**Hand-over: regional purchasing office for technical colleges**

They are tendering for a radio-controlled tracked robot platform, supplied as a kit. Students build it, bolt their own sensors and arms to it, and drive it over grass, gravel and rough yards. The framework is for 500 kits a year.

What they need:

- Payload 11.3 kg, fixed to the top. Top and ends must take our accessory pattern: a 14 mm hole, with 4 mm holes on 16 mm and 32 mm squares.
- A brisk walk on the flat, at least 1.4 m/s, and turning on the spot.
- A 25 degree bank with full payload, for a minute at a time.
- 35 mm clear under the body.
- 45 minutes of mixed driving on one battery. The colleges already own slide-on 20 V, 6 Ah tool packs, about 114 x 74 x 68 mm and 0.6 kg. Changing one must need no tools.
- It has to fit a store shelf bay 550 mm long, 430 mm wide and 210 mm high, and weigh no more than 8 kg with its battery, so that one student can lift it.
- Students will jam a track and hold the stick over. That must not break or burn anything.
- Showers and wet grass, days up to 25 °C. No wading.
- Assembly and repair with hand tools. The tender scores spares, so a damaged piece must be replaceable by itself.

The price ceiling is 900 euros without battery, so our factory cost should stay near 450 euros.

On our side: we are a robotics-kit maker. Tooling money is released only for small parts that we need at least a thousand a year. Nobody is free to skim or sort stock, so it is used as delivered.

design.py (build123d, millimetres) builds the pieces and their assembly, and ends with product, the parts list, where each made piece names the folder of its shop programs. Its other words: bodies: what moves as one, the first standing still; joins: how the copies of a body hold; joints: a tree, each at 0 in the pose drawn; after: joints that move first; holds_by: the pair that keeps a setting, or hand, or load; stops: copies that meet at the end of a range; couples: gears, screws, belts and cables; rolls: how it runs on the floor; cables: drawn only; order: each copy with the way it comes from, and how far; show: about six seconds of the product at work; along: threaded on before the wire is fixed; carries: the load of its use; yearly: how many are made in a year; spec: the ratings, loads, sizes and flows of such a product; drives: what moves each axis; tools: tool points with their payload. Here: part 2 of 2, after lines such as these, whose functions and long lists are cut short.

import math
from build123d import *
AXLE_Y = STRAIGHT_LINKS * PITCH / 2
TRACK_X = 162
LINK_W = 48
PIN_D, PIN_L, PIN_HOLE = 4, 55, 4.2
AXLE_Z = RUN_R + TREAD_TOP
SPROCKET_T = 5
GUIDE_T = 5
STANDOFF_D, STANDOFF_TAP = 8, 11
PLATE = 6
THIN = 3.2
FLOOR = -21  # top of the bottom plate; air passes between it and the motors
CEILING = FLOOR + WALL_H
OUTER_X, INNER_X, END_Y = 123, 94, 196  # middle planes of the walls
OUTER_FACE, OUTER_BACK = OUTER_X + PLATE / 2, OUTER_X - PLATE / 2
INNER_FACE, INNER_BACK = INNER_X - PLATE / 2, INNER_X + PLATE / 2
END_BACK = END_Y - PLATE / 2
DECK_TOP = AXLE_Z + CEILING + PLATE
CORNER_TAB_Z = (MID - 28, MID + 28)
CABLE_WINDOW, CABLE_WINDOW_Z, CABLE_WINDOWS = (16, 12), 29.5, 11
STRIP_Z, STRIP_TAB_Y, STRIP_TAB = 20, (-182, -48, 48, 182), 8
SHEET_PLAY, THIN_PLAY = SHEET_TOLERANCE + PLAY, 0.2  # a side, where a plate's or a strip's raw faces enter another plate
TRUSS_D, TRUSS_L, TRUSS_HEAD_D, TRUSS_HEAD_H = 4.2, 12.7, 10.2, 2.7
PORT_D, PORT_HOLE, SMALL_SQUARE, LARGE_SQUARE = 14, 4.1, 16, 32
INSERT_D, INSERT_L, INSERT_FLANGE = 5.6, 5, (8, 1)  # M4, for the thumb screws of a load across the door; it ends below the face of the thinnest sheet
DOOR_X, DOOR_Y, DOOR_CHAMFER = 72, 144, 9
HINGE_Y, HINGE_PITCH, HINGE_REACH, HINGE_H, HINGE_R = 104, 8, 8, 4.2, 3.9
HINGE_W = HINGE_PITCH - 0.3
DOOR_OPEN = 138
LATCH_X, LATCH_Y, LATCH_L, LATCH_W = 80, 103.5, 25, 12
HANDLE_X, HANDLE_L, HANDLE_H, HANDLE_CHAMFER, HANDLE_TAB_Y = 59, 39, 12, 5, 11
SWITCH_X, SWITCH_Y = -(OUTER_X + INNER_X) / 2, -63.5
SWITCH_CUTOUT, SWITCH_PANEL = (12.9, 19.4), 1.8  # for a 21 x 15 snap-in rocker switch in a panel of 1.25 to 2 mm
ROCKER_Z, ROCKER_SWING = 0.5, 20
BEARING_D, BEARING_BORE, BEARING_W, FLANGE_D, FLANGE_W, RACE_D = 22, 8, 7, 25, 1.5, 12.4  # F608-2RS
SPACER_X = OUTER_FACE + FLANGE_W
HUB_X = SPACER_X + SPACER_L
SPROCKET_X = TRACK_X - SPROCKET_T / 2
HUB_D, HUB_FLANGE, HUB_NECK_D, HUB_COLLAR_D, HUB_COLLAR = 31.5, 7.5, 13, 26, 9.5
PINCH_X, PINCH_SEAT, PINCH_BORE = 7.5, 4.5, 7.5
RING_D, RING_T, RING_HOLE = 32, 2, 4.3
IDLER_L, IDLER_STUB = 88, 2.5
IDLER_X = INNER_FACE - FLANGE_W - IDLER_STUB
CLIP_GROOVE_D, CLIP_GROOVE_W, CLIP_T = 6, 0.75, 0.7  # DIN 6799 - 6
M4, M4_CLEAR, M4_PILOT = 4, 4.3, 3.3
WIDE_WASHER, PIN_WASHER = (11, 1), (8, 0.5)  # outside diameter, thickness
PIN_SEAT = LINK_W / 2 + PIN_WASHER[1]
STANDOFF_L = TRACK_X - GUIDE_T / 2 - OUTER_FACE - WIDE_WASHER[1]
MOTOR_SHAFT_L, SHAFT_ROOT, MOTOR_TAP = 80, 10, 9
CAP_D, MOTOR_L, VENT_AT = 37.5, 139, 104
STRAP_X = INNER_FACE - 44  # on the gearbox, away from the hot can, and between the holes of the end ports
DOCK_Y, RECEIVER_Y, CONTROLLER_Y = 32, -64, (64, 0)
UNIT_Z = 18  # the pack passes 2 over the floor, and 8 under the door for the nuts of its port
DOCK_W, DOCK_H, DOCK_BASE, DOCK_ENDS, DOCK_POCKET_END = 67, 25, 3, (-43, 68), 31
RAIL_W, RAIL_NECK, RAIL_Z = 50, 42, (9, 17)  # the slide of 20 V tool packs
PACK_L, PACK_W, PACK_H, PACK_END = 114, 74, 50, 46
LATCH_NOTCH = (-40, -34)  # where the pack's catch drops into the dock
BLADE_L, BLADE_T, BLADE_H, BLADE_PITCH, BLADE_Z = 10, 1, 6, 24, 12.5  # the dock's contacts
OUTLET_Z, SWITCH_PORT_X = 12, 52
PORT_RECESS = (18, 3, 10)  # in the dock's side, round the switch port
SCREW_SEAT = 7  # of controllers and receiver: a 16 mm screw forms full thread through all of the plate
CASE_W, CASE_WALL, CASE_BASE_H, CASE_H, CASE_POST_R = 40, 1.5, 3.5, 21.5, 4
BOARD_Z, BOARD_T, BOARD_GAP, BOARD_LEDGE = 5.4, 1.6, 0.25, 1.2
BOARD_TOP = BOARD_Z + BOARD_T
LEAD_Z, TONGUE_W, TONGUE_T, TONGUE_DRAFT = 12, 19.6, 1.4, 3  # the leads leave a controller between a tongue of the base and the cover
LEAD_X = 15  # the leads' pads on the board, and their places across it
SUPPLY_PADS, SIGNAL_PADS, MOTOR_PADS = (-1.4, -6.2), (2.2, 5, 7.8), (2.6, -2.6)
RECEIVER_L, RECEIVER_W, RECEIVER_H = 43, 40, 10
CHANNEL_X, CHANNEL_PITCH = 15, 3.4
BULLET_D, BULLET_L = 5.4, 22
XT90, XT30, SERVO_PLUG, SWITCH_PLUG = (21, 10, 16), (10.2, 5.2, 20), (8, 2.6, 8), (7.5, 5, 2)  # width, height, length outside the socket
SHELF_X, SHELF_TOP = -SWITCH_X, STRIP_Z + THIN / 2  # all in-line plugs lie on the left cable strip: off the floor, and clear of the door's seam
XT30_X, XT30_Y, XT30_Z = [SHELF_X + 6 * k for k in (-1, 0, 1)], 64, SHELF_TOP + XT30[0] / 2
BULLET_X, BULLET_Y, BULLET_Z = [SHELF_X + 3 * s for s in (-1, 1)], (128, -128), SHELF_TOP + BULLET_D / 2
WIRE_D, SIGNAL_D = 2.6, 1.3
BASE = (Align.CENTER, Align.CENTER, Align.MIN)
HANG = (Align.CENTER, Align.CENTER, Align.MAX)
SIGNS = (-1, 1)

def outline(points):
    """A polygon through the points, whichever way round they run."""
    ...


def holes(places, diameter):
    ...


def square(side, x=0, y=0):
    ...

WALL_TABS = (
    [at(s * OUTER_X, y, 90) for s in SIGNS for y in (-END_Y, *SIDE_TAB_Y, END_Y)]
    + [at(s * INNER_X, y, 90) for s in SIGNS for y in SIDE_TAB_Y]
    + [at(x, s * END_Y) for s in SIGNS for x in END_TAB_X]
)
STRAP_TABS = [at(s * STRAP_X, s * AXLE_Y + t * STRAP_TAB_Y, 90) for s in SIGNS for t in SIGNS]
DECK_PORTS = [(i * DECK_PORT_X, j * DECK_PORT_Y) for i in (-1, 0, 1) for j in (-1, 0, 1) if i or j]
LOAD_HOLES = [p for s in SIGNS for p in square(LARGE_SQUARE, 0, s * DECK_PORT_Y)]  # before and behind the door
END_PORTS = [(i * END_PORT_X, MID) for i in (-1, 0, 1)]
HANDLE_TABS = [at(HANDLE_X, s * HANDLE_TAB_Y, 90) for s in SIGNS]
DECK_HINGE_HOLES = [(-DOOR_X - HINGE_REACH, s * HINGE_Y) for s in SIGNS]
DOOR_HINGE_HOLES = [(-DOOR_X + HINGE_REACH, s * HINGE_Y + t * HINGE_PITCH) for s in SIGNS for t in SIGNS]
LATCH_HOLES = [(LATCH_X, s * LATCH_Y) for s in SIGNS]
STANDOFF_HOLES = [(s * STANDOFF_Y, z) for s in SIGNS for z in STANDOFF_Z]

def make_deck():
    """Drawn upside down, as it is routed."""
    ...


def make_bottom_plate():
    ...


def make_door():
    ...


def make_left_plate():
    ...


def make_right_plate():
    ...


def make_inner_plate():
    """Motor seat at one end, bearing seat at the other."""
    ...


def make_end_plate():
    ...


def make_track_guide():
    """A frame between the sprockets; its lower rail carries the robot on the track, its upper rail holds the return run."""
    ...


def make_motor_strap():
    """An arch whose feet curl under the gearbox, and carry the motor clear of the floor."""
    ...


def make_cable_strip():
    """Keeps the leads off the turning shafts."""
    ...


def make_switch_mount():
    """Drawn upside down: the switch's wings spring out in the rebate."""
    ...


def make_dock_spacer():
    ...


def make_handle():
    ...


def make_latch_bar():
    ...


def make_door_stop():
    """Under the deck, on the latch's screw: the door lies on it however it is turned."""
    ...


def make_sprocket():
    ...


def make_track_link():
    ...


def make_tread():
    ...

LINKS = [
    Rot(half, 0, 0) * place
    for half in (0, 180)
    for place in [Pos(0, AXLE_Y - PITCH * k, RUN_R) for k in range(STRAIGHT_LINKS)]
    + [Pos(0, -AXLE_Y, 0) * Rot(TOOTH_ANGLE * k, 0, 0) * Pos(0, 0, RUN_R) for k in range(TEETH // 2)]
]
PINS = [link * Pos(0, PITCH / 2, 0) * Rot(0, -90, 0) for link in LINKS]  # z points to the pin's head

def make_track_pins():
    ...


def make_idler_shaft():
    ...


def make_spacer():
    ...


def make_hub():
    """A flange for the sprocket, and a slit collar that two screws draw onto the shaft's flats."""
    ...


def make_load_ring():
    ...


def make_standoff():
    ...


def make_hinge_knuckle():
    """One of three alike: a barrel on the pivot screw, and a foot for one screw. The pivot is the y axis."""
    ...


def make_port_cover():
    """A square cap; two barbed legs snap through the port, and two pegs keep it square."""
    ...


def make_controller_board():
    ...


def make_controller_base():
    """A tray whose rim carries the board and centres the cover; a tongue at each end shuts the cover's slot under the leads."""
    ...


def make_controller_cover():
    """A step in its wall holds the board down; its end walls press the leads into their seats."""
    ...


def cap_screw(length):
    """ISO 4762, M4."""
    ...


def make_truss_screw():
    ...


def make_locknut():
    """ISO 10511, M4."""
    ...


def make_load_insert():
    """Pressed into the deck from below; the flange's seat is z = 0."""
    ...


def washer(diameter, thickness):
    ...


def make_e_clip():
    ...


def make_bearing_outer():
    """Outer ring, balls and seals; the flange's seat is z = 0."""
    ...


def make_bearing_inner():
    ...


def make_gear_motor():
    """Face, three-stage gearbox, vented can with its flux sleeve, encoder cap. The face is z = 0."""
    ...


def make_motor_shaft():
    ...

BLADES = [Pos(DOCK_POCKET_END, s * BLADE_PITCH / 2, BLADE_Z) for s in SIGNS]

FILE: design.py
def make_dock():
    """The pack slides in from -x under two rails; XT90 outlet at +x, switch port in a recess of its side."""
    front, back = DOCK_ENDS
    with BuildPart() as dock:
        with BuildSketch(), Locations(((front + back) / 2, 0)):
            RectangleRounded(back - front, DOCK_W, 6)
        extrude(amount=DOCK_H)
        chamfer(dock.edges().group_by(Axis.Z)[-1], 2)
        with BuildSketch(Plane.YZ.offset(DOCK_POCKET_END)):
            with Locations((0, RAIL_Z[0] - 0.5)):
                Rectangle(RAIL_W + 0.4, RAIL_Z[1] - RAIL_Z[0] + 0.7, align=(Align.CENTER, Align.MIN))
                Rectangle(RAIL_NECK + 0.4, DOCK_H, align=(Align.CENTER, Align.MIN))
        extrude(amount=front - DOCK_POCKET_END, mode=Mode.SUBTRACT)
        with Locations((LATCH_NOTCH[1] - 0.2, 0, DOCK_BASE)):
            Box(DOCK_POCKET_END - LATCH_NOTCH[1], RAIL_NECK, DOCK_H, align=(Align.MIN, Align.CENTER, Align.MIN), mode=Mode.SUBTRACT)
        with Locations((0, 0, 0)):
            Cylinder(PORT_D / 2, DOCK_BASE, align=BASE, mode=Mode.SUBTRACT)
        with Locations(*square(LARGE_SQUARE)):
            Cylinder(M4_CLEAR / 2, DOCK_BASE, align=BASE, mode=Mode.SUBTRACT)
        with Locations(*BLADES):
            Box(2 * BLADE_L, BLADE_T, BLADE_H, mode=Mode.SUBTRACT)
        with Locations((back, 0, OUTLET_Z)):
            Box(20, 19, 8, mode=Mode.SUBTRACT)
        with Locations((SWITCH_PORT_X, -DOCK_W / 2, OUTLET_Z)):
            Box(*PORT_RECESS, align=(Align.CENTER, Align.MIN, Align.CENTER), mode=Mode.SUBTRACT)
            Box(7.5, PORT_RECESS[1] + 6, 5, align=(Align.CENTER, Align.MIN, Align.CENTER), mode=Mode.SUBTRACT)
        with Locations(*[(x, s * 28.5, DOCK_H) for x in (-4, 28, 60) for s in SIGNS]):
            Cylinder(2.8, 1.5, align=HANG, mode=Mode.SUBTRACT)
    return dock.part


def make_dock_contact():
    """A blade, half in the dock and half in the pack's spring contact."""
    with BuildPart() as blade:
        Box(2 * BLADE_L, BLADE_T, BLADE_H)
        chamfer(blade.edges().filter_by(Axis.Z).group_by(Axis.X)[0], 0.3)
    return blade.part


def make_battery():
    """Drawn in the dock's coordinates."""
    with BuildPart() as pack:
        with Locations((PACK_END, 0, DOCK_H + 0.2)):
            Box(PACK_L, PACK_W, PACK_H, align=(Align.MAX, Align.CENTER, Align.MIN))
        fillet(pack.edges().filter_by(Axis.Z), 9)
        chamfer(pack.edges().group_by(Axis.Z)[-1], 4)
        with BuildSketch(Plane.YZ.offset(DOCK_POCKET_END)), Locations((0, RAIL_Z[0])):
            Rectangle(RAIL_W, RAIL_Z[1] - RAIL_Z[0], align=(Align.CENTER, Align.MIN))
            Rectangle(RAIL_NECK, DOCK_H + 1 - RAIL_Z[0], align=(Align.CENTER, Align.MIN))
        extrude(amount=DOCK_ENDS[0] - 1 - DOCK_POCKET_END)
        with BuildSketch(Plane.XZ):  # the release button's hood
            Polygon((PACK_END - PACK_L, DOCK_H + 1), (PACK_END - PACK_L + 14, RAIL_Z[0] - 2), (DOCK_ENDS[0] - 1, RAIL_Z[0] - 2), (DOCK_ENDS[0] - 1, DOCK_H + 1), align=None)
        extrude(amount=RAIL_W / 2, both=True)
        with BuildSketch(Plane.XZ):  # the catch
            Polygon((LATCH_NOTCH[1], RAIL_Z[0]), (LATCH_NOTCH[1], RAIL_Z[0] - 1.2), (LATCH_NOTCH[1] + 4, RAIL_Z[0]), align=None)
        extrude(amount=11, both=True)
        with Locations(*BLADES):
            Box(2 * BLADE_L + 2, BLADE_T, BLADE_H + 0.4, mode=Mode.SUBTRACT)
    return pack.part


def make_receiver():
    with BuildPart() as receiver:
        with BuildSketch():
            RectangleRounded(RECEIVER_L, RECEIVER_W, 2)
            holes(square(LARGE_SQUARE), M4_CLEAR)
        extrude(amount=RECEIVER_H)
        with Locations(*[(x * 1.25, y * 1.25, SCREW_SEAT) for x, y in square(LARGE_SQUARE)]):
            Box(16, 16, RECEIVER_H, align=BASE, mode=Mode.SUBTRACT)
        with Locations((-5, 0, RECEIVER_H)):
            Box(28, 23, 3, align=BASE)
        with Locations((CHANNEL_X, 0, RECEIVER_H)), GridLocations(0, CHANNEL_PITCH, 1, 6):
            Box(8, 2.6, 6, align=HANG, mode=Mode.SUBTRACT)
    return receiver.part


def make_switch():
    """Bezel, body, snap wings and two tags; the panel's face is z = 0."""
    with BuildPart() as switch:
        Box(15, 21, 2, align=BASE)
        Box(12.7, 19, 11, align=HANG)
        with BuildSketch(Plane.YZ):
            for s in SIGNS:
                Polygon(*outline([(s * 9.5, -SWITCH_PANEL), (s * 10.2, -SWITCH_PANEL), (s * 9.5, -8)]), align=None)
        extrude(amount=3, both=True)
        with Locations((0, 0, -11)), GridLocations(0, 7, 1, 2):
            Box(4.8, 0.8, 6, align=HANG)
        with Locations((0, 0, 2)):
            Box(10.2, 17, 7, align=HANG, mode=Mode.SUBTRACT)
        with Locations((0, 0, ROCKER_Z)):
            Cylinder(1.03, 11.8, rotation=(0, 90, 0), mode=Mode.SUBTRACT)
    return switch.part


def make_rocker():
    with BuildPart() as rocker:
        with BuildSketch(Plane.YZ):
            Polygon((-8, -0.5), (0, -2), (7.4, 1), (7, 4.4), (0, 2.4), (-8, 1.7), align=None)
        extrude(amount=5, both=True)
        Cylinder(1, 11.6, rotation=(0, 90, 0))
    return rocker.part


def plug(width, height, length, nose=None):
    """A keyed plug along z; its nose, from z = 0 down, enters the socket."""
    with BuildPart() as body:
        with BuildSketch() as section:
            Rectangle(width, height)
            chamfer(section.vertices().group_by(Axis.X)[-1], height / 4)
        extrude(amount=length)
        if nose:
            Box(*nose, align=HANG)
    return body.part


def make_bullet_plug():
    with BuildPart() as pair:
        Cylinder(BULLET_D / 2, BULLET_L)
        chamfer(pair.edges().filter_by(GeomType.CIRCLE), 0.8)
    return pair.part


# ---------------------------------------------------------------- places

AXLES = Pos(0, 0, AXLE_Z)
SIDES = [AXLES, AXLES * Rot(0, 0, 180)]  # right, left
FLIP = Rot(180, 0, 0)
DECK = Pos(0, 0, DECK_TOP)
BELLY = AXLES * Pos(0, 0, FLOOR - PLATE)


def up(z):
    return Pos(0, 0, z)


def on(place, points):
    return [place * (p if isinstance(p, Location) else Pos(*p)) for p in points]


OUTWARD = Location(Plane((0, 0, 0), x_dir=(0, -1, 0), z_dir=(-1, 0, 0)))  # on the right side: z outward, y up
WALLS = [side * OUTWARD for side in SIDES]
INNER_PLATES = [side * Location(Plane.YZ.offset(-INNER_BACK)) for side in SIDES]
END_PLATES = [side * Location(Plane.XZ.offset(END_BACK)) for side in SIDES]
DRIVES = [wall * Pos(AXLE_Y, 0) for wall in WALLS]
IDLERS = [wall * Pos(-AXLE_Y, 0) for wall in WALLS]
SHAFTS = DRIVES + IDLERS
BEARINGS = [shaft * up(OUTER_FACE) for shaft in SHAFTS] + [idler * up(INNER_FACE) * FLIP for idler in IDLERS]
STANDOFFS = [p for wall in WALLS for p in on(wall, STANDOFF_HOLES)]
TRACKS = [side * Pos(-TRACK_X, 0, 0) for side in SIDES]
PIVOTS = [DECK * Pos(-DOOR_X, s * HINGE_Y, HINGE_H) for s in SIGNS]
SWITCH = AXLES * Pos(SWITCH_X, SWITCH_Y, CEILING - THIN_PLAY)
DOCK = INNER_PLATES[0] * Pos(DOCK_Y, UNIT_Z, 2 * PLATE)  # outlet astern; the switch port faces the floor, where no drip falls into it
RECEIVER = INNER_PLATES[1] * Pos(-RECEIVER_Y, UNIT_Z, PLATE)
CONTROLLERS = [INNER_PLATES[1] * Pos(-y, UNIT_Z, PLATE) * Rot(0, 0, turn) for y, turn in zip(CONTROLLER_Y, (180, 0))]
XT90_AT = DOCK * Pos(DOCK_ENDS[1], 0, OUTLET_Z) * Rot(0, 90, 90)
SWITCH_PLUG_AT = DOCK * Pos(SWITCH_PORT_X, PORT_RECESS[1] - DOCK_W / 2, OUTLET_Z) * Rot(90, 0, 0)
SERVO_PLUGS = [RECEIVER * Pos(CHANNEL_X, CHANNEL_PITCH * k, RECEIVER_H) for k in (1.5, 2.5)]
XT30_PLUGS = [AXLES * Pos(x, XT30_Y + XT30[2] / 2, XT30_Z) * Rot(90, 0, 90) for x in XT30_X]
BULLETS = [AXLES * Pos(x, y, BULLET_Z) * Rot(90, 0, 0) for y in BULLET_Y for x in BULLET_X]

if __name__ == "__main__":
    inner_plate, end_plate, cable_strip, strap, guide = make_inner_plate(), make_end_plate(), make_cable_strip(), make_motor_strap(), make_track_guide()
    motor, motor_shaft, idler_shaft, clip = make_gear_motor(), make_motor_shaft(), make_idler_shaft(), make_e_clip()
    bearing_outer, bearing_inner, spacer, hub, ring = make_bearing_outer(), make_bearing_inner(), make_spacer(), make_hub(), make_load_ring()
    sprocket, standoff, link, tread, pins = make_sprocket(), make_standoff(), make_track_link(), make_tread(), make_track_pins()
    knuckle, latch_bar, door_stop, cover = make_hinge_knuckle(), make_latch_bar(), make_door_stop(), make_port_cover()
    case_base, board, case_cover = make_controller_base(), make_controller_board(), make_controller_cover()
    truss, nut, wide_washer, pin_washer = make_truss_screw(), make_locknut(), washer(*WIDE_WASHER), washer(*PIN_WASHER)
    load_insert = make_load_insert()
    m4x14, m4x16, m4x25, m4x30 = cap_screw(14), cap_screw(16), cap_screw(25), cap_screw(30)
    xt30, servo_plug, bullet, contact = plug(*XT30), plug(*SERVO_PLUG, (8, 2.6, 6)), make_bullet_plug(), make_dock_contact()
    hinge_feet = DECK_HINGE_HOLES + DOOR_HINGE_HOLES
    unit_seats = [DOCK * up(DOCK_BASE), *[place * up(SCREW_SEAT) for place in (RECEIVER, *CONTROLLERS)]]
    track_pins = [track * pin for track in TRACKS for pin in PINS]

    assembly = Compound(children=[
        BELLY * make_bottom_plate(),  # Bottom plate-1
        DECK * FLIP * make_deck(),  # Deck-1
        DECK * up(-PLATE) * make_door(),  # Door-1
        WALLS[0] * up(OUTER_BACK) * make_right_plate(),  # Right plate-1
        WALLS[1] * up(OUTER_BACK) * make_left_plate(),  # Left plate-1
        *[place * inner_plate for place in INNER_PLATES],  # Inner plate
        *[place * end_plate for place in END_PLATES],  # End plate
        *[side * Pos(SWITCH_X, 0, STRIP_Z - THIN / 2) * cable_strip for side in SIDES],  # Cable strip
        *[drive * up(STRAP_X - PLATE / 2) * strap for drive in DRIVES],  # Motor strap
        *[p * truss for p in on(DECK, WALL_TABS)],  # Deck screw
        *[p * FLIP * truss for p in on(BELLY, WALL_TABS + STRAP_TABS)],  # Bottom screw
        *[wall * Pos(s * END_Y, z, OUTER_FACE) * truss for wall in WALLS for s in SIGNS for z in CORNER_TAB_Z],  # Wall screw
        *[end * Pos(s * INNER_X, CORNER_TAB_Z[0], PLATE) * truss for end in END_PLATES for s in SIGNS],  # Wall screw

        *[drive * up(INNER_FACE) * motor for drive in DRIVES],  # Gear motor
        *[drive * up(INNER_FACE) * motor_shaft for drive in DRIVES],  # Motor shaft
        *[idler * up(IDLER_X) * idler_shaft for idler in IDLERS],  # Idler shaft
        *[idler * up(INNER_FACE - FLANGE_W - CLIP_T) * clip for idler in IDLERS],  # Idler clip
        *[place * bearing_outer for place in BEARINGS],  # Bearing outer ring
        *[place * bearing_inner for place in BEARINGS],  # Bearing inner ring
        *[shaft * up(SPACER_X) * spacer for shaft in SHAFTS],  # Spacer
        *[shaft * up(HUB_X) * hub for shaft in SHAFTS],  # Clamp hub
        *[shaft * Pos(s * PINCH_X, PINCH_SEAT, HUB_X + HUB_COLLAR / 2) * Rot(-90, 0, 0) * m4x14 for shaft in SHAFTS for s in SIGNS],  # Pinch screw, nylon patch
        *[shaft * up(SPROCKET_X) * sprocket for shaft in SHAFTS],  # Sprocket
        *[shaft * up(SPROCKET_X + SPROCKET_T) * ring for shaft in SHAFTS],  # Load ring
        *[drive * up(INNER_BACK) * ring for drive in DRIVES],  # Load ring
        *[p * m4x14 for shaft in SHAFTS for p in on(shaft * up(SPROCKET_X + SPROCKET_T + RING_T), square(SMALL_SQUARE))],  # Sprocket screw, nylon patch
        *[p * m4x14 for drive in DRIVES for p in on(drive * up(INNER_BACK + RING_T), square(SMALL_SQUARE))],  # Motor screw, nylon patch

        *[wall * up(TRACK_X - GUIDE_T / 2) * guide for wall in WALLS],  # Track guide
        *[p * up(OUTER_FACE + WIDE_WASHER[1]) * standoff for p in STANDOFFS],  # Standoff
        *[p * up(x) * wide_washer for x in (OUTER_BACK - WIDE_WASHER[1], OUTER_FACE, TRACK_X + GUIDE_T / 2) for p in STANDOFFS],  # Standoff washer
        *[p * up(OUTER_BACK - WIDE_WASHER[1]) * FLIP * m4x14 for p in STANDOFFS],  # Standoff screw, nylon patch
        *[p * up(TRACK_X + GUIDE_T / 2 + WIDE_WASHER[1]) * m4x14 for p in STANDOFFS],  # Standoff screw, nylon patch
        *[track * place * link for track in TRACKS for place in LINKS],  # Track link
        *[track * place * tread for track in TRACKS for place in LINKS],  # Tread
        *[track * pins for track in TRACKS],  # Track pin chain
        *[pin * turn * up(LINK_W / 2) * pin_washer for turn in (Rot(), FLIP) for pin in track_pins],  # Track washer
        *[pin * FLIP * up(PIN_SEAT) * nut for pin in track_pins],  # Track nut

        *[pivot * Rot(0, 0, 180) * knuckle for pivot in PIVOTS],  # Hinge knuckle
        *[pivot * Pos(0, s * HINGE_PITCH) * knuckle for pivot in PIVOTS for s in SIGNS],  # Hinge knuckle
        *[pivot * Rot(-90, 0, 0) * up(HINGE_PITCH + HINGE_W / 2) * m4x30 for pivot in PIVOTS],  # Pivot screw
        *[pivot * Rot(90, 0, 0) * up(HINGE_PITCH + HINGE_W / 2) * nut for pivot in PIVOTS],  # Pivot nut
        *[p * m4x16 for p in on(DECK * up(HINGE_H), hinge_feet)],  # Hinge screw
        *[p * FLIP * nut for p in on(DECK * up(-PLATE), hinge_feet)],  # Hinge nut
        DECK * Location(Plane.YZ.offset(HANDLE_X - PLATE / 2)) * make_handle(),  # Handle-1
        *[p * FLIP * truss for p in on(DECK * up(-PLATE), HANDLE_TABS)],  # Handle screw
        *[p * FLIP * latch_bar for p in on(DECK * up(PLATE), LATCH_HOLES)],  # Latch bar
        *[p * door_stop for p in on(DECK * up(-2 * PLATE), LATCH_HOLES)],  # Door stop
        *[p * m4x25 for p in on(DECK * up(PLATE), LATCH_HOLES)],  # Latch screw
        *[p * FLIP * nut for p in on(DECK * up(-2 * PLATE), LATCH_HOLES)],  # Latch nut
        *[p * load_insert for p in on(DECK * up(-PLATE), LOAD_HOLES)],  # Load insert
        *[p * cover for p in on(DECK, [(0, 0)] + DECK_PORTS)],  # Port cover
        *[p * cover for end in END_PLATES for p in on(end * up(PLATE), END_PORTS)],  # Port cover

        DOCK * up(-PLATE) * make_dock_spacer(),  # Dock spacer-1
        DOCK * make_dock(),  # Battery dock-1
        *[DOCK * place * contact for place in BLADES],  # Dock contact
        DOCK * make_battery(),  # Battery-1
        RECEIVER * make_receiver(),  # Receiver-1
        *[place * case_base for place in CONTROLLERS],  # Controller base
        *[place * up(BOARD_Z) * board for place in CONTROLLERS],  # Controller board
        *[place * up(CASE_BASE_H) * case_cover for place in CONTROLLERS],  # Controller cover
        *[p * m4x16 for seat in unit_seats for p in on(seat, square(LARGE_SQUARE))],  # Forming screw
        SWITCH * FLIP * make_switch_mount(),  # Switch mount-1
        SWITCH * make_switch(),  # Power switch-1
        SWITCH * up(ROCKER_Z) * make_rocker(),  # Switch rocker-1
        XT90_AT * plug(*XT90, (19, 8, 10)),  # XT90 plug-1
        SWITCH_PLUG_AT * plug(*SWITCH_PLUG, (7.5, 5, 6)),  # Switch plug-1
        *[place * xt30 for place in XT30_PLUGS],  # XT30 plug
        *[place * servo_plug for place in SERVO_PLUGS],  # Servo plug
        *[place * bullet for place in BULLETS],  # Bullet plug
    ])


# ---------------------------------------------------------------- product

def copies(piece, *numbers):
    return [f"{piece}-{n}" for group in numbers for n in ([group] if isinstance(group, int) else group)]


def run(first, count):
    return range(first, first + count)


def point(place, x=0, y=0, z=0):
    return [round(v, 3) for v in (place * Pos(x, y, z)).position]


def way(place, x=0, y=0, z=1):
    return [round(v, 4) for v in (place * Pos(x, y, z)).position - place.position]


def put(names, direction=None, travel=30, **more):
    step = {"put": [names] if isinstance(names, str) else names, **more}
    return {**step, "from": direction, "travel": travel} if direction else step


def routed(folder, material="ABS", finish="#3a3a3a plastic"):
    return {"folder": folder, "material": material, "finish": finish}


def thread(male, d, pitch, start, end):
    return {"male": male, "d": d, "pitch": pitch, "from": start, "to": end}


def tapped(start, end):
    return thread(False, M4, 0.7, start, end)


UP, DOWN, AHEAD, ASTERN = [0, 0, 1], [0, 0, -1], [0, -1, 0], [0, 1, 0]
OUT, IN = ([-1, 0, 0], [1, 0, 0]), ([1, 0, 0], [-1, 0, 0])  # by side
AXLE_NAMES = ["right drive", "left drive", "right idler", "left idler"]
LINK_COUNT = len(LINKS)
SPROCKET_SCREW, MOTOR_SCREW, STANDOFF_SCREW, PINCH_SCREW = (f"{place} screw, nylon patch" for place in ("Sprocket", "Motor", "Standoff", "Pinch"))

TRUSS = {"bought": "No. 8 x 1/2 in truss head thread-forming screw, cross recess", "material": "steel", "finish": "blackened steel", "grams": 1.7,
         "threads": [thread(True, TRUSS_D, -1.4, [0, 0, 0], [0, 0, -TRUSS_L])]}
BLACK_M4X14 = {"bought": "ISO4762 M4x14", "finish": "blackened steel"}
LOCKNUT = {"bought": "ISO10511 M4", "finish": "zinc steel"}
BEARING = {"bought": "flanged ball bearing F608-2RS 8 x 22 x 7", "material": "steel", "finish": "steel"}
MOTOR = {"bought": "Saturn planetary gear motor 71.2:1, 260 rpm, brushed 20 V 120 W, with encoder and suppression capacitors", "material": "steel"}
DOCK_UNIT = {"bought": "20 V battery dock with electronic switch and 40 A overcurrent cut-out"}
ROCKER_SWITCH = {"bought": "snap-in rocker switch 21 x 15, 6 A", "material": "PA6", "finish": "black plastic"}


def axle_body(k):
    own = copies("Motor shaft", k + 1) if k < 2 else copies("Idler shaft", k - 1) + copies("Idler clip", k - 1) + copies("Bearing inner ring", k + 3)
    return (own + [f"{piece}-{k + 1}" for piece in ("Bearing inner ring", "Spacer", "Clamp hub", "Sprocket", "Load ring")]
            + copies(PINCH_SCREW, run(2 * k + 1, 2)) + copies(SPROCKET_SCREW, run(4 * k + 1, 4)))


def inner_wall_steps(k):
    """An inner plate with its motor, its idler shaft and its electrics."""
    n, inward = k + 1, IN[k]
    steps = [
        put(f"Inner plate-{n}"),
        {"group": f"motor {n}", "steps": [put([f"Gear motor-{n}", f"Motor shaft-{n}"]), put(f"Motor strap-{n}", OUT[k], 130)]},
        put(f"@motor {n}", inward, 90),
        put(f"Load ring-{n + 4}", OUT[k], 80),
        put(copies(MOTOR_SCREW, run(4 * k + 1, 4)), OUT[k], 20),
        put([f"Bearing outer ring-{n + 4}", f"Bearing inner ring-{n + 4}"], inward, 10),
        {"group": f"idler {n}", "steps": [put(f"Idler shaft-{n}"), put(f"Idler clip-{n}", way(IDLERS[k], -1, 0, 0), 12)]},
        put(f"@idler {n}", inward, IDLER_L),
    ]
    if k == 0:
        return steps + [put("Dock spacer-1", inward), put(["Battery dock-1", *copies("Dock contact", 1, 2)], inward), put(copies("Forming screw", run(1, 4)), inward, 40),
                        put("Switch plug-1", DOWN, 12), put("XT90 plug-1", ASTERN, 14)]
    return steps + [put("Receiver-1", inward), *[put(copies(f"Controller {piece}", 1, 2), inward) for piece in ("base", "board", "cover")],
                    put(copies("Forming screw", run(5, 12)), inward), put(copies("Servo plug", 1, 2), inward, 10)]


def outer_wall_steps(k):
    """An outer plate with its stand-offs; then the bearings, spacers and hubs of that side."""
    four, axles = run(4 * k + 1, 4), (k + 1, k + 3)
    return [
        {"group": f"outer wall {k + 1}", "steps": [
            put(("Right plate-1", "Left plate-1")[k]), put(copies("Standoff washer", four), IN[k], 10), put(copies(STANDOFF_SCREW, four), IN[k], 20),
            put(copies("Standoff washer", run(4 * k + 9, 4)), OUT[k], 10), put(copies("Standoff", four), OUT[k], 10)]},
        put(f"Cable strip-{k + 1}", OUT[k]),
        put(f"@outer wall {k + 1}", OUT[k], 60),
        put(copies("Wall screw", four), OUT[k], 15),
        *[put([f"Bearing outer ring-{n}", f"Bearing inner ring-{n}"], OUT[k], 60) for n in axles],
        put(copies("Spacer", axles), OUT[k], 50),
        put(copies("Clamp hub", axles), OUT[k], 40),
        put([f"{PINCH_SCREW}-{2 * n - i}" for n in axles for i in (0, 1)], UP, 20),
    ]


def track_steps(k):
    """The links are laid round two sprockets and a guide, and pinned; the whole goes onto the hubs and stand-offs."""
    axles, links = (k + 1, k + 3), run(LINK_COUNT * k + 1, LINK_COUNT)
    steps = [put([f"Track guide-{k + 1}", *copies("Sprocket", axles)])]
    for n, place in zip(links, LINKS):
        outward = way(TRACKS[k] * place)
        # link and tread come from the mould as one
        steps += [{"group": f"link {n}", "steps": [put(f"Track link-{n}"), put(f"Tread-{n}", outward, 10)]}, put(f"@link {n}", outward, 20)]
    steps += [
        put(copies("Track washer", links), OUT[k], 5), put(f"Track pin chain-{k + 1}", OUT[k], PIN_L + 5),
        put(copies("Track washer", [n + 2 * LINK_COUNT for n in links]), IN[k], 12), put(copies("Track nut", links), IN[k], 12),
    ]
    return [
        {"group": f"track {k + 1}", "steps": steps}, put(f"@track {k + 1}", OUT[k], 60),
        put(copies("Load ring", axles), OUT[k], 35), put([name for n in axles for name in copies(SPROCKET_SCREW, run(4 * n - 3, 4))], OUT[k], 45),
        put(copies("Standoff washer", run(4 * k + 17, 4)), OUT[k], 35), put(copies(STANDOFF_SCREW, run(4 * k + 9, 4)), OUT[k], 45),
    ]


DECK_STEPS = [
    put("Deck-1"),
    put(copies("Load insert", run(1, len(LOAD_HOLES))), DOWN, 10),
    put(copies("Door stop", 1, 2), DOWN, 15),
    {"group": "door", "steps": [
        put("Door-1"), put("Handle-1", UP, 10), put(copies("Handle screw", 1, 2), DOWN, 15),
        put(copies("Hinge knuckle", run(3, 4)), UP, 10), put(copies("Hinge screw", run(3, 4)), UP, 20), put(copies("Hinge nut", run(3, 4)), DOWN, 10)]},
    put("@door", UP),
    put(copies("Hinge knuckle", 1, 2), UP, 20), put(copies("Hinge screw", 1, 2), UP, 20), put(copies("Hinge nut", 1, 2), DOWN, 10),
    put(copies("Pivot screw", 1, 2), ASTERN, 32), put(copies("Pivot nut", 1, 2), AHEAD, 10),
    put(copies("Latch bar", 1, 2), UP, 10), put(copies("Latch screw", 1, 2), UP), put(copies("Latch nut", 1, 2), DOWN, 10),
]


def lead(d, colour, *corners):
    """A cable on the frame, straight from corner to corner and bent round each at three diameters, or as the room allows. Heights count from the axles."""
    points = [Vector(point(AXLES, *corner)) for corner in corners]
    legs = [b - a for a, b in zip(points, points[1:])]
    bends = [0, *[3 * d * math.tan(math.radians(a.get_angle(b)) / 2) for a, b in zip(legs, legs[1:])], 0]
    through = []
    for start, leg, first, last in zip(points, legs, bends, bends[1:]):
        room = leg.length / max(leg.length, first + last)
        for along in sorted({round(first * room, 1), round(leg.length - last * room, 1)}):
            through.append(["frame", [round(v, 2) for v in start + leg.normalized() * along], [round(v, 4) for v in leg.normalized()]])
    return {"d": d, "finish": f"{colour} rubber", "through": through}


def corner(place, x, y, z):
    return point(AXLES.inverse() * place, x, y, z)


COLOURS = ("red", "black")
WINDOW_PITCH, WIRE_PITCH = LARGE_SQUARE, WIRE_D + 0.4
GAP_Y = sum(CONTROLLER_Y) / 2  # both controllers turn their inputs to the window between them
END_WINDOW_Y = CABLE_WINDOWS // 2 * WINDOW_PITCH
MOTOR_ROW, HARNESS_ROW, SERVO_ROW = 25.5, 31.5, 33.2  # heights at which the leads pass the windows
XT30_POLES = (XT30_Z + 2.5, XT30_Z - 2.5)


def harness(k, pole):
    """From the dock's outlet, through the left motor's strap and the last window, to an XT30 plug."""
    lane, row = WIRE_PITCH * (k - 1), HARNESS_ROW - WIRE_PITCH * pole
    x, y, z = corner(XT90_AT, (5, -5)[pole], lane, XT90[2])
    return lead(WIRE_D, COLOURS[pole],
                (x, y, z), (x, y + 10, z), (x, AXLE_Y - 20, row), (x, AXLE_Y - lane, row), (STRAP_X + 10, AXLE_Y - lane, row),
                (INNER_FACE - 10, END_WINDOW_Y - lane, row), (XT30_X[2 - k], END_WINDOW_Y - lane, row), (XT30_X[2 - k], XT30_Y + 27, row),
                (XT30_X[2 - k], XT30_Y + 14, XT30_POLES[pole]), (XT30_X[2 - k], XT30_Y + XT30[2] / 2, XT30_POLES[pole]))


def into_controller(k, s, pad, y, row):
    """The last corners of a lead: in by a window at that y and height, through its seat at that end of the case, and down to its pad."""
    x, pad_y, z = corner(CONTROLLERS[k], s * LEAD_X, pad, LEAD_Z)
    seat = corner(CONTROLLERS[k], s * (CASE_W / 2 - CASE_WALL), pad, LEAD_Z)
    return [(INNER_FACE, y, row), (x, y, z), seat, (x, pad_y, z), corner(CONTROLLERS[k], s * LEAD_X, pad, BOARD_TOP + 0.5)]


def supply(k, pole):
    """From an XT30 plug along the cable strip to the pads of a controller."""
    x, z, y = XT30_X[k + 1], XT30_POLES[pole], GAP_Y + (1, -1)[k] * (WIRE_PITCH / 2 + WIRE_D * pole)
    row = max(z, MOTOR_ROW + 0.8)
    return lead(WIRE_D, COLOURS[pole], (x, XT30_Y - XT30[2] / 2, z), (x, XT30_Y - XT30[2] / 2 - 6, z), (x, y, row), *into_controller(k, -1, SUPPLY_PADS[pole], y, row))


def motor_leads(k, pole):
    """Controller 1 feeds the left motor, whose leads pass its strap, and controller 2 the right one; each lead has a bullet plug."""
    s, lane = (1, -1)[k], WIRE_PITCH * (pole - 0.5)
    x, near, far = BULLET_X[pole], BULLET_Y[k] - s * BULLET_L / 2, BULLET_Y[k] + s * BULLET_L / 2
    y, row = CONTROLLER_Y[k] + s * (WINDOW_PITCH - lane), MOTOR_ROW + 0.5
    to_controller = lead(WIRE_D, COLOURS[pole], (x, near, BULLET_Z), (x, near - 6 * s, BULLET_Z), (x, y, row), *into_controller(k, 1, MOTOR_PADS[pole], y, row))
    window_y, cap_y, cap_x = s * (END_WINDOW_Y + lane), s * (AXLE_Y + lane), s * (INNER_FACE - MOTOR_L)
    over = [(INNER_FACE - 10, window_y, MOTOR_ROW), (STRAP_X + 10, cap_y, MOTOR_ROW), (cap_x - 10, cap_y, MOTOR_ROW), (cap_x - 10, cap_y, 0)]
    down = [(INNER_FACE - 8, window_y, MOTOR_ROW), (cap_x + 10, cap_y, 0)]
    to_motor = lead(WIRE_D, COLOURS[pole], (x, far, BULLET_Z), (x, far + 4.5 * s, BULLET_Z), (x, window_y, MOTOR_ROW), *(over, down)[k], (cap_x, cap_y, 0))
    return [to_controller, to_motor]


def servo_lead(k, core):
    """Ground, 6 V and pulse from a channel of the receiver, through two windows and along the cable strip, to a controller."""
    s = (1, -1)[k]
    x, y, z = corner(SERVO_PLUGS[k], 2.5 * s * (core - 1), 0, SERVO_PLUG[2])
    bow, window_y, row = x - 8 - 2.5 * s + 1.5 * s * (1 - core), RECEIVER_Y - WINDOW_PITCH - 2 * s, SERVO_ROW - 1.4 * s * (core - 1)
    lane, gap_y = SHELF_X + 3.5 * s, GAP_Y + 6.5 * s
    return lead(SIGNAL_D, ("black", "red", "white")[core], (x, y, z), (bow, y, z), (bow, window_y, row), (lane, window_y, row), (lane, gap_y, row),
                *into_controller(k, -1, SIGNAL_PADS[core], gap_y, row))


def switch_lead(pole):
    """From the rocker switch along the cable strip, through a window behind the dock, and under the dock up into its port: a drip leaves it at the lowest point."""
    s, low = (1, -1)[pole], FLOOR + 2
    tag_x, tag_y, tag_z = corner(SWITCH, 0, 3.5 * s, -17)
    x, y, z = corner(SWITCH_PLUG_AT, 1.25 * s, 0, SWITCH_PLUG[2])
    window_y, row, lane = 4 * WINDOW_PITCH + s, CABLE_WINDOW_Z + s, 6 - INNER_FACE + s
    return lead(SIGNAL_D, ("white", "black")[pole], (tag_x, tag_y, tag_z), (tag_x, tag_y, row), (tag_x, window_y, row), (lane, window_y, row),
                (lane, window_y, low), (lane, y, low), (x, y, low), (x, y, z))


# Supply rails
#   20 V, from the 6 Ah pack through the dock's electronic switch and 40 A cut-out; 8 A on average. XT90 plug, harness, three XT30 plugs (one spare).
#   6 V, 1 A, from each controller's step-down converter; it feeds the microcontroller and, through the servo leads, the receiver.
# Loads and inputs
#   Left motor: controller 1 (20 A bridge), 16 AWG silicone leads. Right motor: controller 2, the same. The red lead ends in a bullet pin and the black one
#     in a socket, so they go together one way only.
#   Each controller's gate driver chops the motor current at 19.5 A by itself, also when the stick is reversed at speed, so both stay under the cut-out.
#     Its microcontroller reads current, supply and temperature, and guards the motor at any current and stick: it cuts a blocked track after 2 s,
#     holds any overload to 600 A2s above the rated 6 A, and takes current away as the motor's reckoned temperature rises from 75 to 85 C.
#   Receiver: channels 1 and 2 go to the controllers by three-core servo leads.
#   The controllers' firmware, whose duties stand with the board, and the handset are left out
#   Rocker switch: a pair of wires to the dock's switch port; it cuts the 20 V rail, and so both drives.
#   The motors' encoders are not connected, and there are no holding brakes.
CABLES = [
    *[harness(k, pole) for k in range(3) for pole in (0, 1)],
    *[supply(k, pole) for k in (0, 1) for pole in (0, 1)],
    *[cable for k in (0, 1) for pole in (0, 1) for cable in motor_leads(k, pole)],
    *[servo_lead(k, core) for k in (0, 1) for core in range(3)],
    *[switch_lead(pole) for pole in (0, 1)],
]

product = {
    "name": "T tracked all-terrain robot platform",
    "yearly": 500,
    "pieces": {
        "Deck": routed("deck"),
        "Bottom plate": routed("bottom_plate"),
        "Door": routed("door"),
        "Right plate": routed("right_plate"),
        "Left plate": routed("left_plate"),
        "Inner plate": routed("inner_plate"),
        "End plate": routed("end_plate"),
        "Cable strip": routed("cable_strip"),
        "Motor strap": routed("motor_strap"),
        "Switch mount": routed("switch_mount"),
        "Dock spacer": routed("dock_spacer"),
        "Handle": routed("handle"),
        "Latch bar": routed("latch_bar"),
        "Door stop": routed("door_stop"),
        "Track guide": routed("track_guide", "acetal (POM)", "black plastic"),
        "Sprocket": routed("sprocket", "acetal (POM)", "black plastic"),
        "Track link": {"folder": "track_link", "material": "PA6-GF30", "finish": "black plastic"},
        "Tread": {"folder": "tread", "material": "TPE", "finish": "#2c2c2c rubber"},  # a grade that bonds to nylon
        "Hinge knuckle": {"folder": "hinge_knuckle", "material": "PA6", "finish": "black plastic"},
        "Port cover": {"folder": "port_cover", "material": "PP", "finish": "#303030 plastic"},
        "Controller base": {"folder": "controller_base", "material": "PC-ABS V0", "finish": "black plastic"},
        "Controller cover": {"folder": "controller_cover", "material": "PC-ABS V0", "finish": "black plastic"},
        "Controller board": {"folder": "controller_board", "material": "FR4"},
        "Idler shaft": {"folder": "idler_shaft", "material": "stainless steel 303", "finish": "stainless steel"},  # cold drawn, for a stalled track's pull
        "Spacer": {"folder": "spacer", "material": "aluminium 6061-T6", "finish": "aluminium"},
        "Standoff": {"folder": "standoff", "material": "aluminium 6061-T6", "finish": "aluminium",
                     "threads": [tapped([0, 0, 0], [0, 0, STANDOFF_TAP]), tapped([0, 0, STANDOFF_L], [0, 0, STANDOFF_L - STANDOFF_TAP])]},
        "Clamp hub": {"folder": "clamp_hub", "material": "aluminium 6061-T6", "finish": "aluminium"},
        "Load ring": {"folder": "load_ring", "material": "steel DC01", "finish": "zinc steel"},

        "Gear motor": {**MOTOR, "finish": "dark grey paint", "grams": 540, "threads": [tapped([x, y, 0], [x, y, -MOTOR_TAP]) for x, y in square(SMALL_SQUARE)]},
        "Motor shaft": {**MOTOR, "finish": "stainless steel", "grams": 30},
        "Bearing outer ring": {**BEARING, "grams": 10},
        "Bearing inner ring": {**BEARING, "grams": 3},
        "Idler clip": {"bought": "DIN6799 6"},
        "Deck screw": TRUSS, "Bottom screw": TRUSS, "Wall screw": TRUSS, "Handle screw": TRUSS,
        SPROCKET_SCREW: BLACK_M4X14, MOTOR_SCREW: BLACK_M4X14, STANDOFF_SCREW: BLACK_M4X14, PINCH_SCREW: BLACK_M4X14,
        "Hinge screw": {"bought": "ISO4762 M4x16", "finish": "zinc steel"},
        "Latch screw": {"bought": "ISO4762 M4x25", "finish": "zinc steel"},
        "Pivot screw": {"bought": "ISO4762 M4x30", "finish": "zinc steel"},
        "Forming screw": {"bought": "thread-forming socket screw for plastics 4 x 16", "material": "steel", "finish": "zinc steel", "grams": 2.4,
                          "threads": [thread(True, M4, -1.46, [0, 0, 0], [0, 0, -16])]},
        "Track pin chain": {"bought": "44 socket cap screws M4 x 55, ISO 4762", "material": "steel", "finish": "zinc steel", "grams": 6.5 * LINK_COUNT,
                            "threads": [thread(True, M4, 0.7, point(pin, z=PIN_SEAT - PIN_L + 20), point(pin, z=PIN_SEAT - PIN_L)) for pin in PINS]},
        "Track nut": LOCKNUT, "Hinge nut": LOCKNUT, "Pivot nut": LOCKNUT, "Latch nut": LOCKNUT,
        "Track washer": {"bought": "small washer ISO 7092 4.3 x 8 x 0.5", "material": "steel", "finish": "zinc steel", "grams": 0.14},
        "Standoff washer": {"bought": "washer 4.3 x 11 x 1", "material": "steel", "finish": "zinc steel", "grams": 0.6},
        "Load insert": {"bought": "flanged press-in insert M4 for plastics", "material": "brass", "finish": "brass", "grams": 0.8,
                        "threads": [tapped([0, 0, INSERT_L], [0, 0, -INSERT_FLANGE[1]])]},
        "Battery": {"bought": "slide-on lithium-ion battery 20 V 6 Ah with protection board and thermistor", "material": "ABS", "finish": "black plastic", "grams": 600},
        "Battery dock": {**DOCK_UNIT, "material": "ABS", "finish": "dark grey plastic", "grams": 168},
        "Dock contact": {**DOCK_UNIT, "material": "brass", "finish": "brass", "grams": 1},
        "Receiver": {"bought": "six-channel 2.4 GHz radio receiver, 6 V, with failsafe", "material": "ABS", "finish": "black plastic", "grams": 15},
        "Power switch": {**ROCKER_SWITCH, "grams": 3},
        "Switch rocker": {**ROCKER_SWITCH, "grams": 1},
        "XT90 plug": {"bought": "XT90 plug, 45 A", "material": "PA6", "finish": "yellow plastic", "grams": 8},
        "XT30 plug": {"bought": "XT30 plug and socket, 30 A peak", "material": "PA6", "finish": "yellow plastic", "grams": 2},
        "Servo plug": {"bought": "three-pole servo plug", "material": "PA6", "finish": "black plastic", "grams": 0.5},
        "Switch plug": {"bought": "two-pole JST XH plug", "material": "PA6", "finish": "white plastic", "grams": 0.3},
        "Bullet plug": {"bought": "3.5 mm bullet plug and socket in their sleeves, 30 A", "material": "PA6", "finish": "black plastic", "grams": 2},
    },
    "bodies": {
        "frame": ["Bottom plate-1"],
        **{name: axle_body(k) for k, name in enumerate(AXLE_NAMES)},
        "door": ["Door-1", "Handle-1", "Port cover-1", *copies("Handle screw", 1, 2), *copies("Pivot screw", 1, 2), *copies("Pivot nut", 1, 2),
                 *[name for piece in ("Hinge knuckle", "Hinge screw", "Hinge nut") for name in copies(piece, run(3, 4))]],
        "front latch": ["Latch bar-1"],
        "rear latch": ["Latch bar-2"],
        "rocker": ["Switch rocker-1"],
    },
    "joins": [
        *[[f"Tread-{n}", f"Track link-{n}", "overmould"] for n in run(1, 2 * LINK_COUNT)],
        # each flange also lies captive between its plate and a spacer or clip
        *[[f"Bearing outer ring-{n}", plate, "press"] for n, plate in enumerate(["Right plate-1", "Left plate-1"] * 2 + ["Inner plate-1", "Inner plate-2"], 1)],
        *[[f"Clamp hub-{n}", shaft, "clamp"] for n, shaft in enumerate(copies("Motor shaft", 1, 2) + copies("Idler shaft", 1, 2), 1)],
        *[[f"Port cover-{n}", plate, "snap"] for n, plate in enumerate(["Door-1"] + ["Deck-1"] * len(DECK_PORTS) + ["End plate-1"] * 3 + ["End plate-2"] * 3, 1)],
        *[[name, "Deck-1", "press"] for name in copies("Load insert", run(1, len(LOAD_HOLES)))],
        ["Power switch-1", "Switch mount-1", "snap"],
        ["Battery-1", "Battery dock-1", "snap"],  # a sprung catch, which the pack's button draws back
        # plugs are held by their sprung contacts, and pull out by hand
        ["XT90 plug-1", "Battery dock-1", "press"],
        ["Switch plug-1", "Battery dock-1", "press"],
        *[[name, "Receiver-1", "press"] for name in copies("Servo plug", 1, 2)],
        # in-line plugs hang on their leads, and each mated pair is one copy
        *[[name, "Cable strip-2", "rests"] for name in copies("XT30 plug", run(1, 3)) + copies("Bullet plug", run(1, 4))],
    ],
    "joints": [
        *[{"name": name, "type": "hinge", "on": "frame", "moves": name, "at": point(shaft, z=OUTER_X), "axis": [1, 0, 0]} for name, shaft in zip(AXLE_NAMES, SHAFTS)],
        *[{"name": name, "type": "hinge", "on": "frame", "moves": name, "at": point(DECK, *hole), "axis": UP, "holds_by": [f"Latch bar-{n}", "Deck-1"]}
          for n, (name, hole) in enumerate(zip(("front latch", "rear latch"), LATCH_HOLES), 1)],
        {"name": "door", "type": "hinge", "on": "frame", "moves": "door", "at": point(PIVOTS[0]), "axis": AHEAD, "range": [0, DOOR_OPEN],
         "after": {"front latch": 90, "rear latch": 90}, "holds_by": "hand"},
        {"name": "switch", "type": "hinge", "on": "frame", "moves": "rocker", "at": point(SWITCH, z=ROCKER_Z), "axis": [-1, 0, 0], "range": [0, ROCKER_SWING],
         "holds_by": ["Switch rocker-1", "Power switch-1"]},
    ],
    "stops": [
        {"joint": "door", "at": 0, "between": ["Door-1", "Door stop-1"]},
        {"joint": "door", "at": DOOR_OPEN, "between": ["Port cover-1", "Right plate-1"]},
    ],
    # the belt is the whole track: its pins, and the links that close the loop between them
    "couples": [{"follows": AXLE_NAMES[k + 2], "drive": AXLE_NAMES[k], "between": [f"Sprocket-{k + 3}", f"Sprocket-{k + 1}"], "belt": f"Track pin chain-{k + 1}"} for k in (0, 1)],
    # 260 rpm unloaded gives 1.66 m/s. The torques are estimates: 3 N m takes 6 A and holds 18 kg on 30 degrees; a stall takes up to 19.5 A.
    # In this hull a cold motor gives 6 A for about 5 minutes and 4 A for 18; then its controller holds it at 80 C, with about 3.4 A
    "drives": [{"joint": AXLE_NAMES[k], "by": [f"Gear motor-{k + 1}", f"Motor shaft-{k + 1}"], "rated": 3, "peak": 10, "speed": 1560, "brake": False} for k in (0, 1)],
    # the sprockets roll on the tracks, not on the floor; it also turns on the spot, with the drives opposed
    "rolls": {"along": AHEAD, "wheels": [[name, f"Sprocket-{n}"] for n, name in enumerate(AXLE_NAMES, 1)]},
    "tools": [{"on": "Deck-1", "at": point(DECK, LATCH_X, LARGE_SQUARE), "payload_kg": 11.3}],
    "carries": [{"on": ["Deck-1"], "newtons": 111}],
    "cables": CABLES,
    "order": [
        *inner_wall_steps(0),
        {"group": "left inner wall", "steps": inner_wall_steps(1)},
        put("@left inner wall", UP, 100),
        put("End plate-1", AHEAD), put("End plate-2", ASTERN),
        put(copies("Wall screw", 9, 10), AHEAD, 15), put(copies("Wall screw", 11, 12), ASTERN, 15),
        *outer_wall_steps(0), *outer_wall_steps(1),
        put("Bottom plate-1", DOWN), put(copies("Bottom screw", run(1, len(WALL_TABS + STRAP_TABS))), DOWN, 15),
        put(copies("XT30 plug", run(1, 3)), UP, 90), put(copies("Bullet plug", run(1, 4)), UP, 90),
        put("Battery-1", path=[[0, -78, 0], [30, 0, 0], [0, 0, 100]]),
        {"group": "switch", "steps": [put("Switch mount-1"), put(["Power switch-1", "Switch rocker-1"], UP, 20)]},
        put("@switch", UP),
        {"group": "deck", "steps": DECK_STEPS},
        put("@deck", UP, 70), put(copies("Deck screw", run(1, len(WALL_TABS))), UP, 15),
        *track_steps(0), *track_steps(1),
        put(copies("Port cover", run(1, 9)), UP, 12), put(copies("Port cover", run(10, 3)), AHEAD, 12), put(copies("Port cover", run(13, 3)), ASTERN, 12),
    ],
    "show": [
        {"move": {"switch": ROCKER_SWING}, "seconds": 0.3},
        {"move": {"roll": 600}, "seconds": 1.6},
        {"move": {"roll": 0}, "seconds": 1.6},
        {"move": {"front latch": 90, "rear latch": 90}, "seconds": 0.5},
        {"move": {"door": 120}, "seconds": 1},
        {"move": {"door": 0}, "seconds": 0.8},
        {"move": {"front latch": 0, "rear latch": 0}, "seconds": 0.4},
    ],
    "spec": {"grams": 6800, "size": [381, 484, 188], "volts": 20, "watts": 160, "run_hours": 0.75, "use": "outdoor, vehicle",
             "mates": [["Deck-1", "holes 32"], ["End plate-1", "holes 32"]]},
}
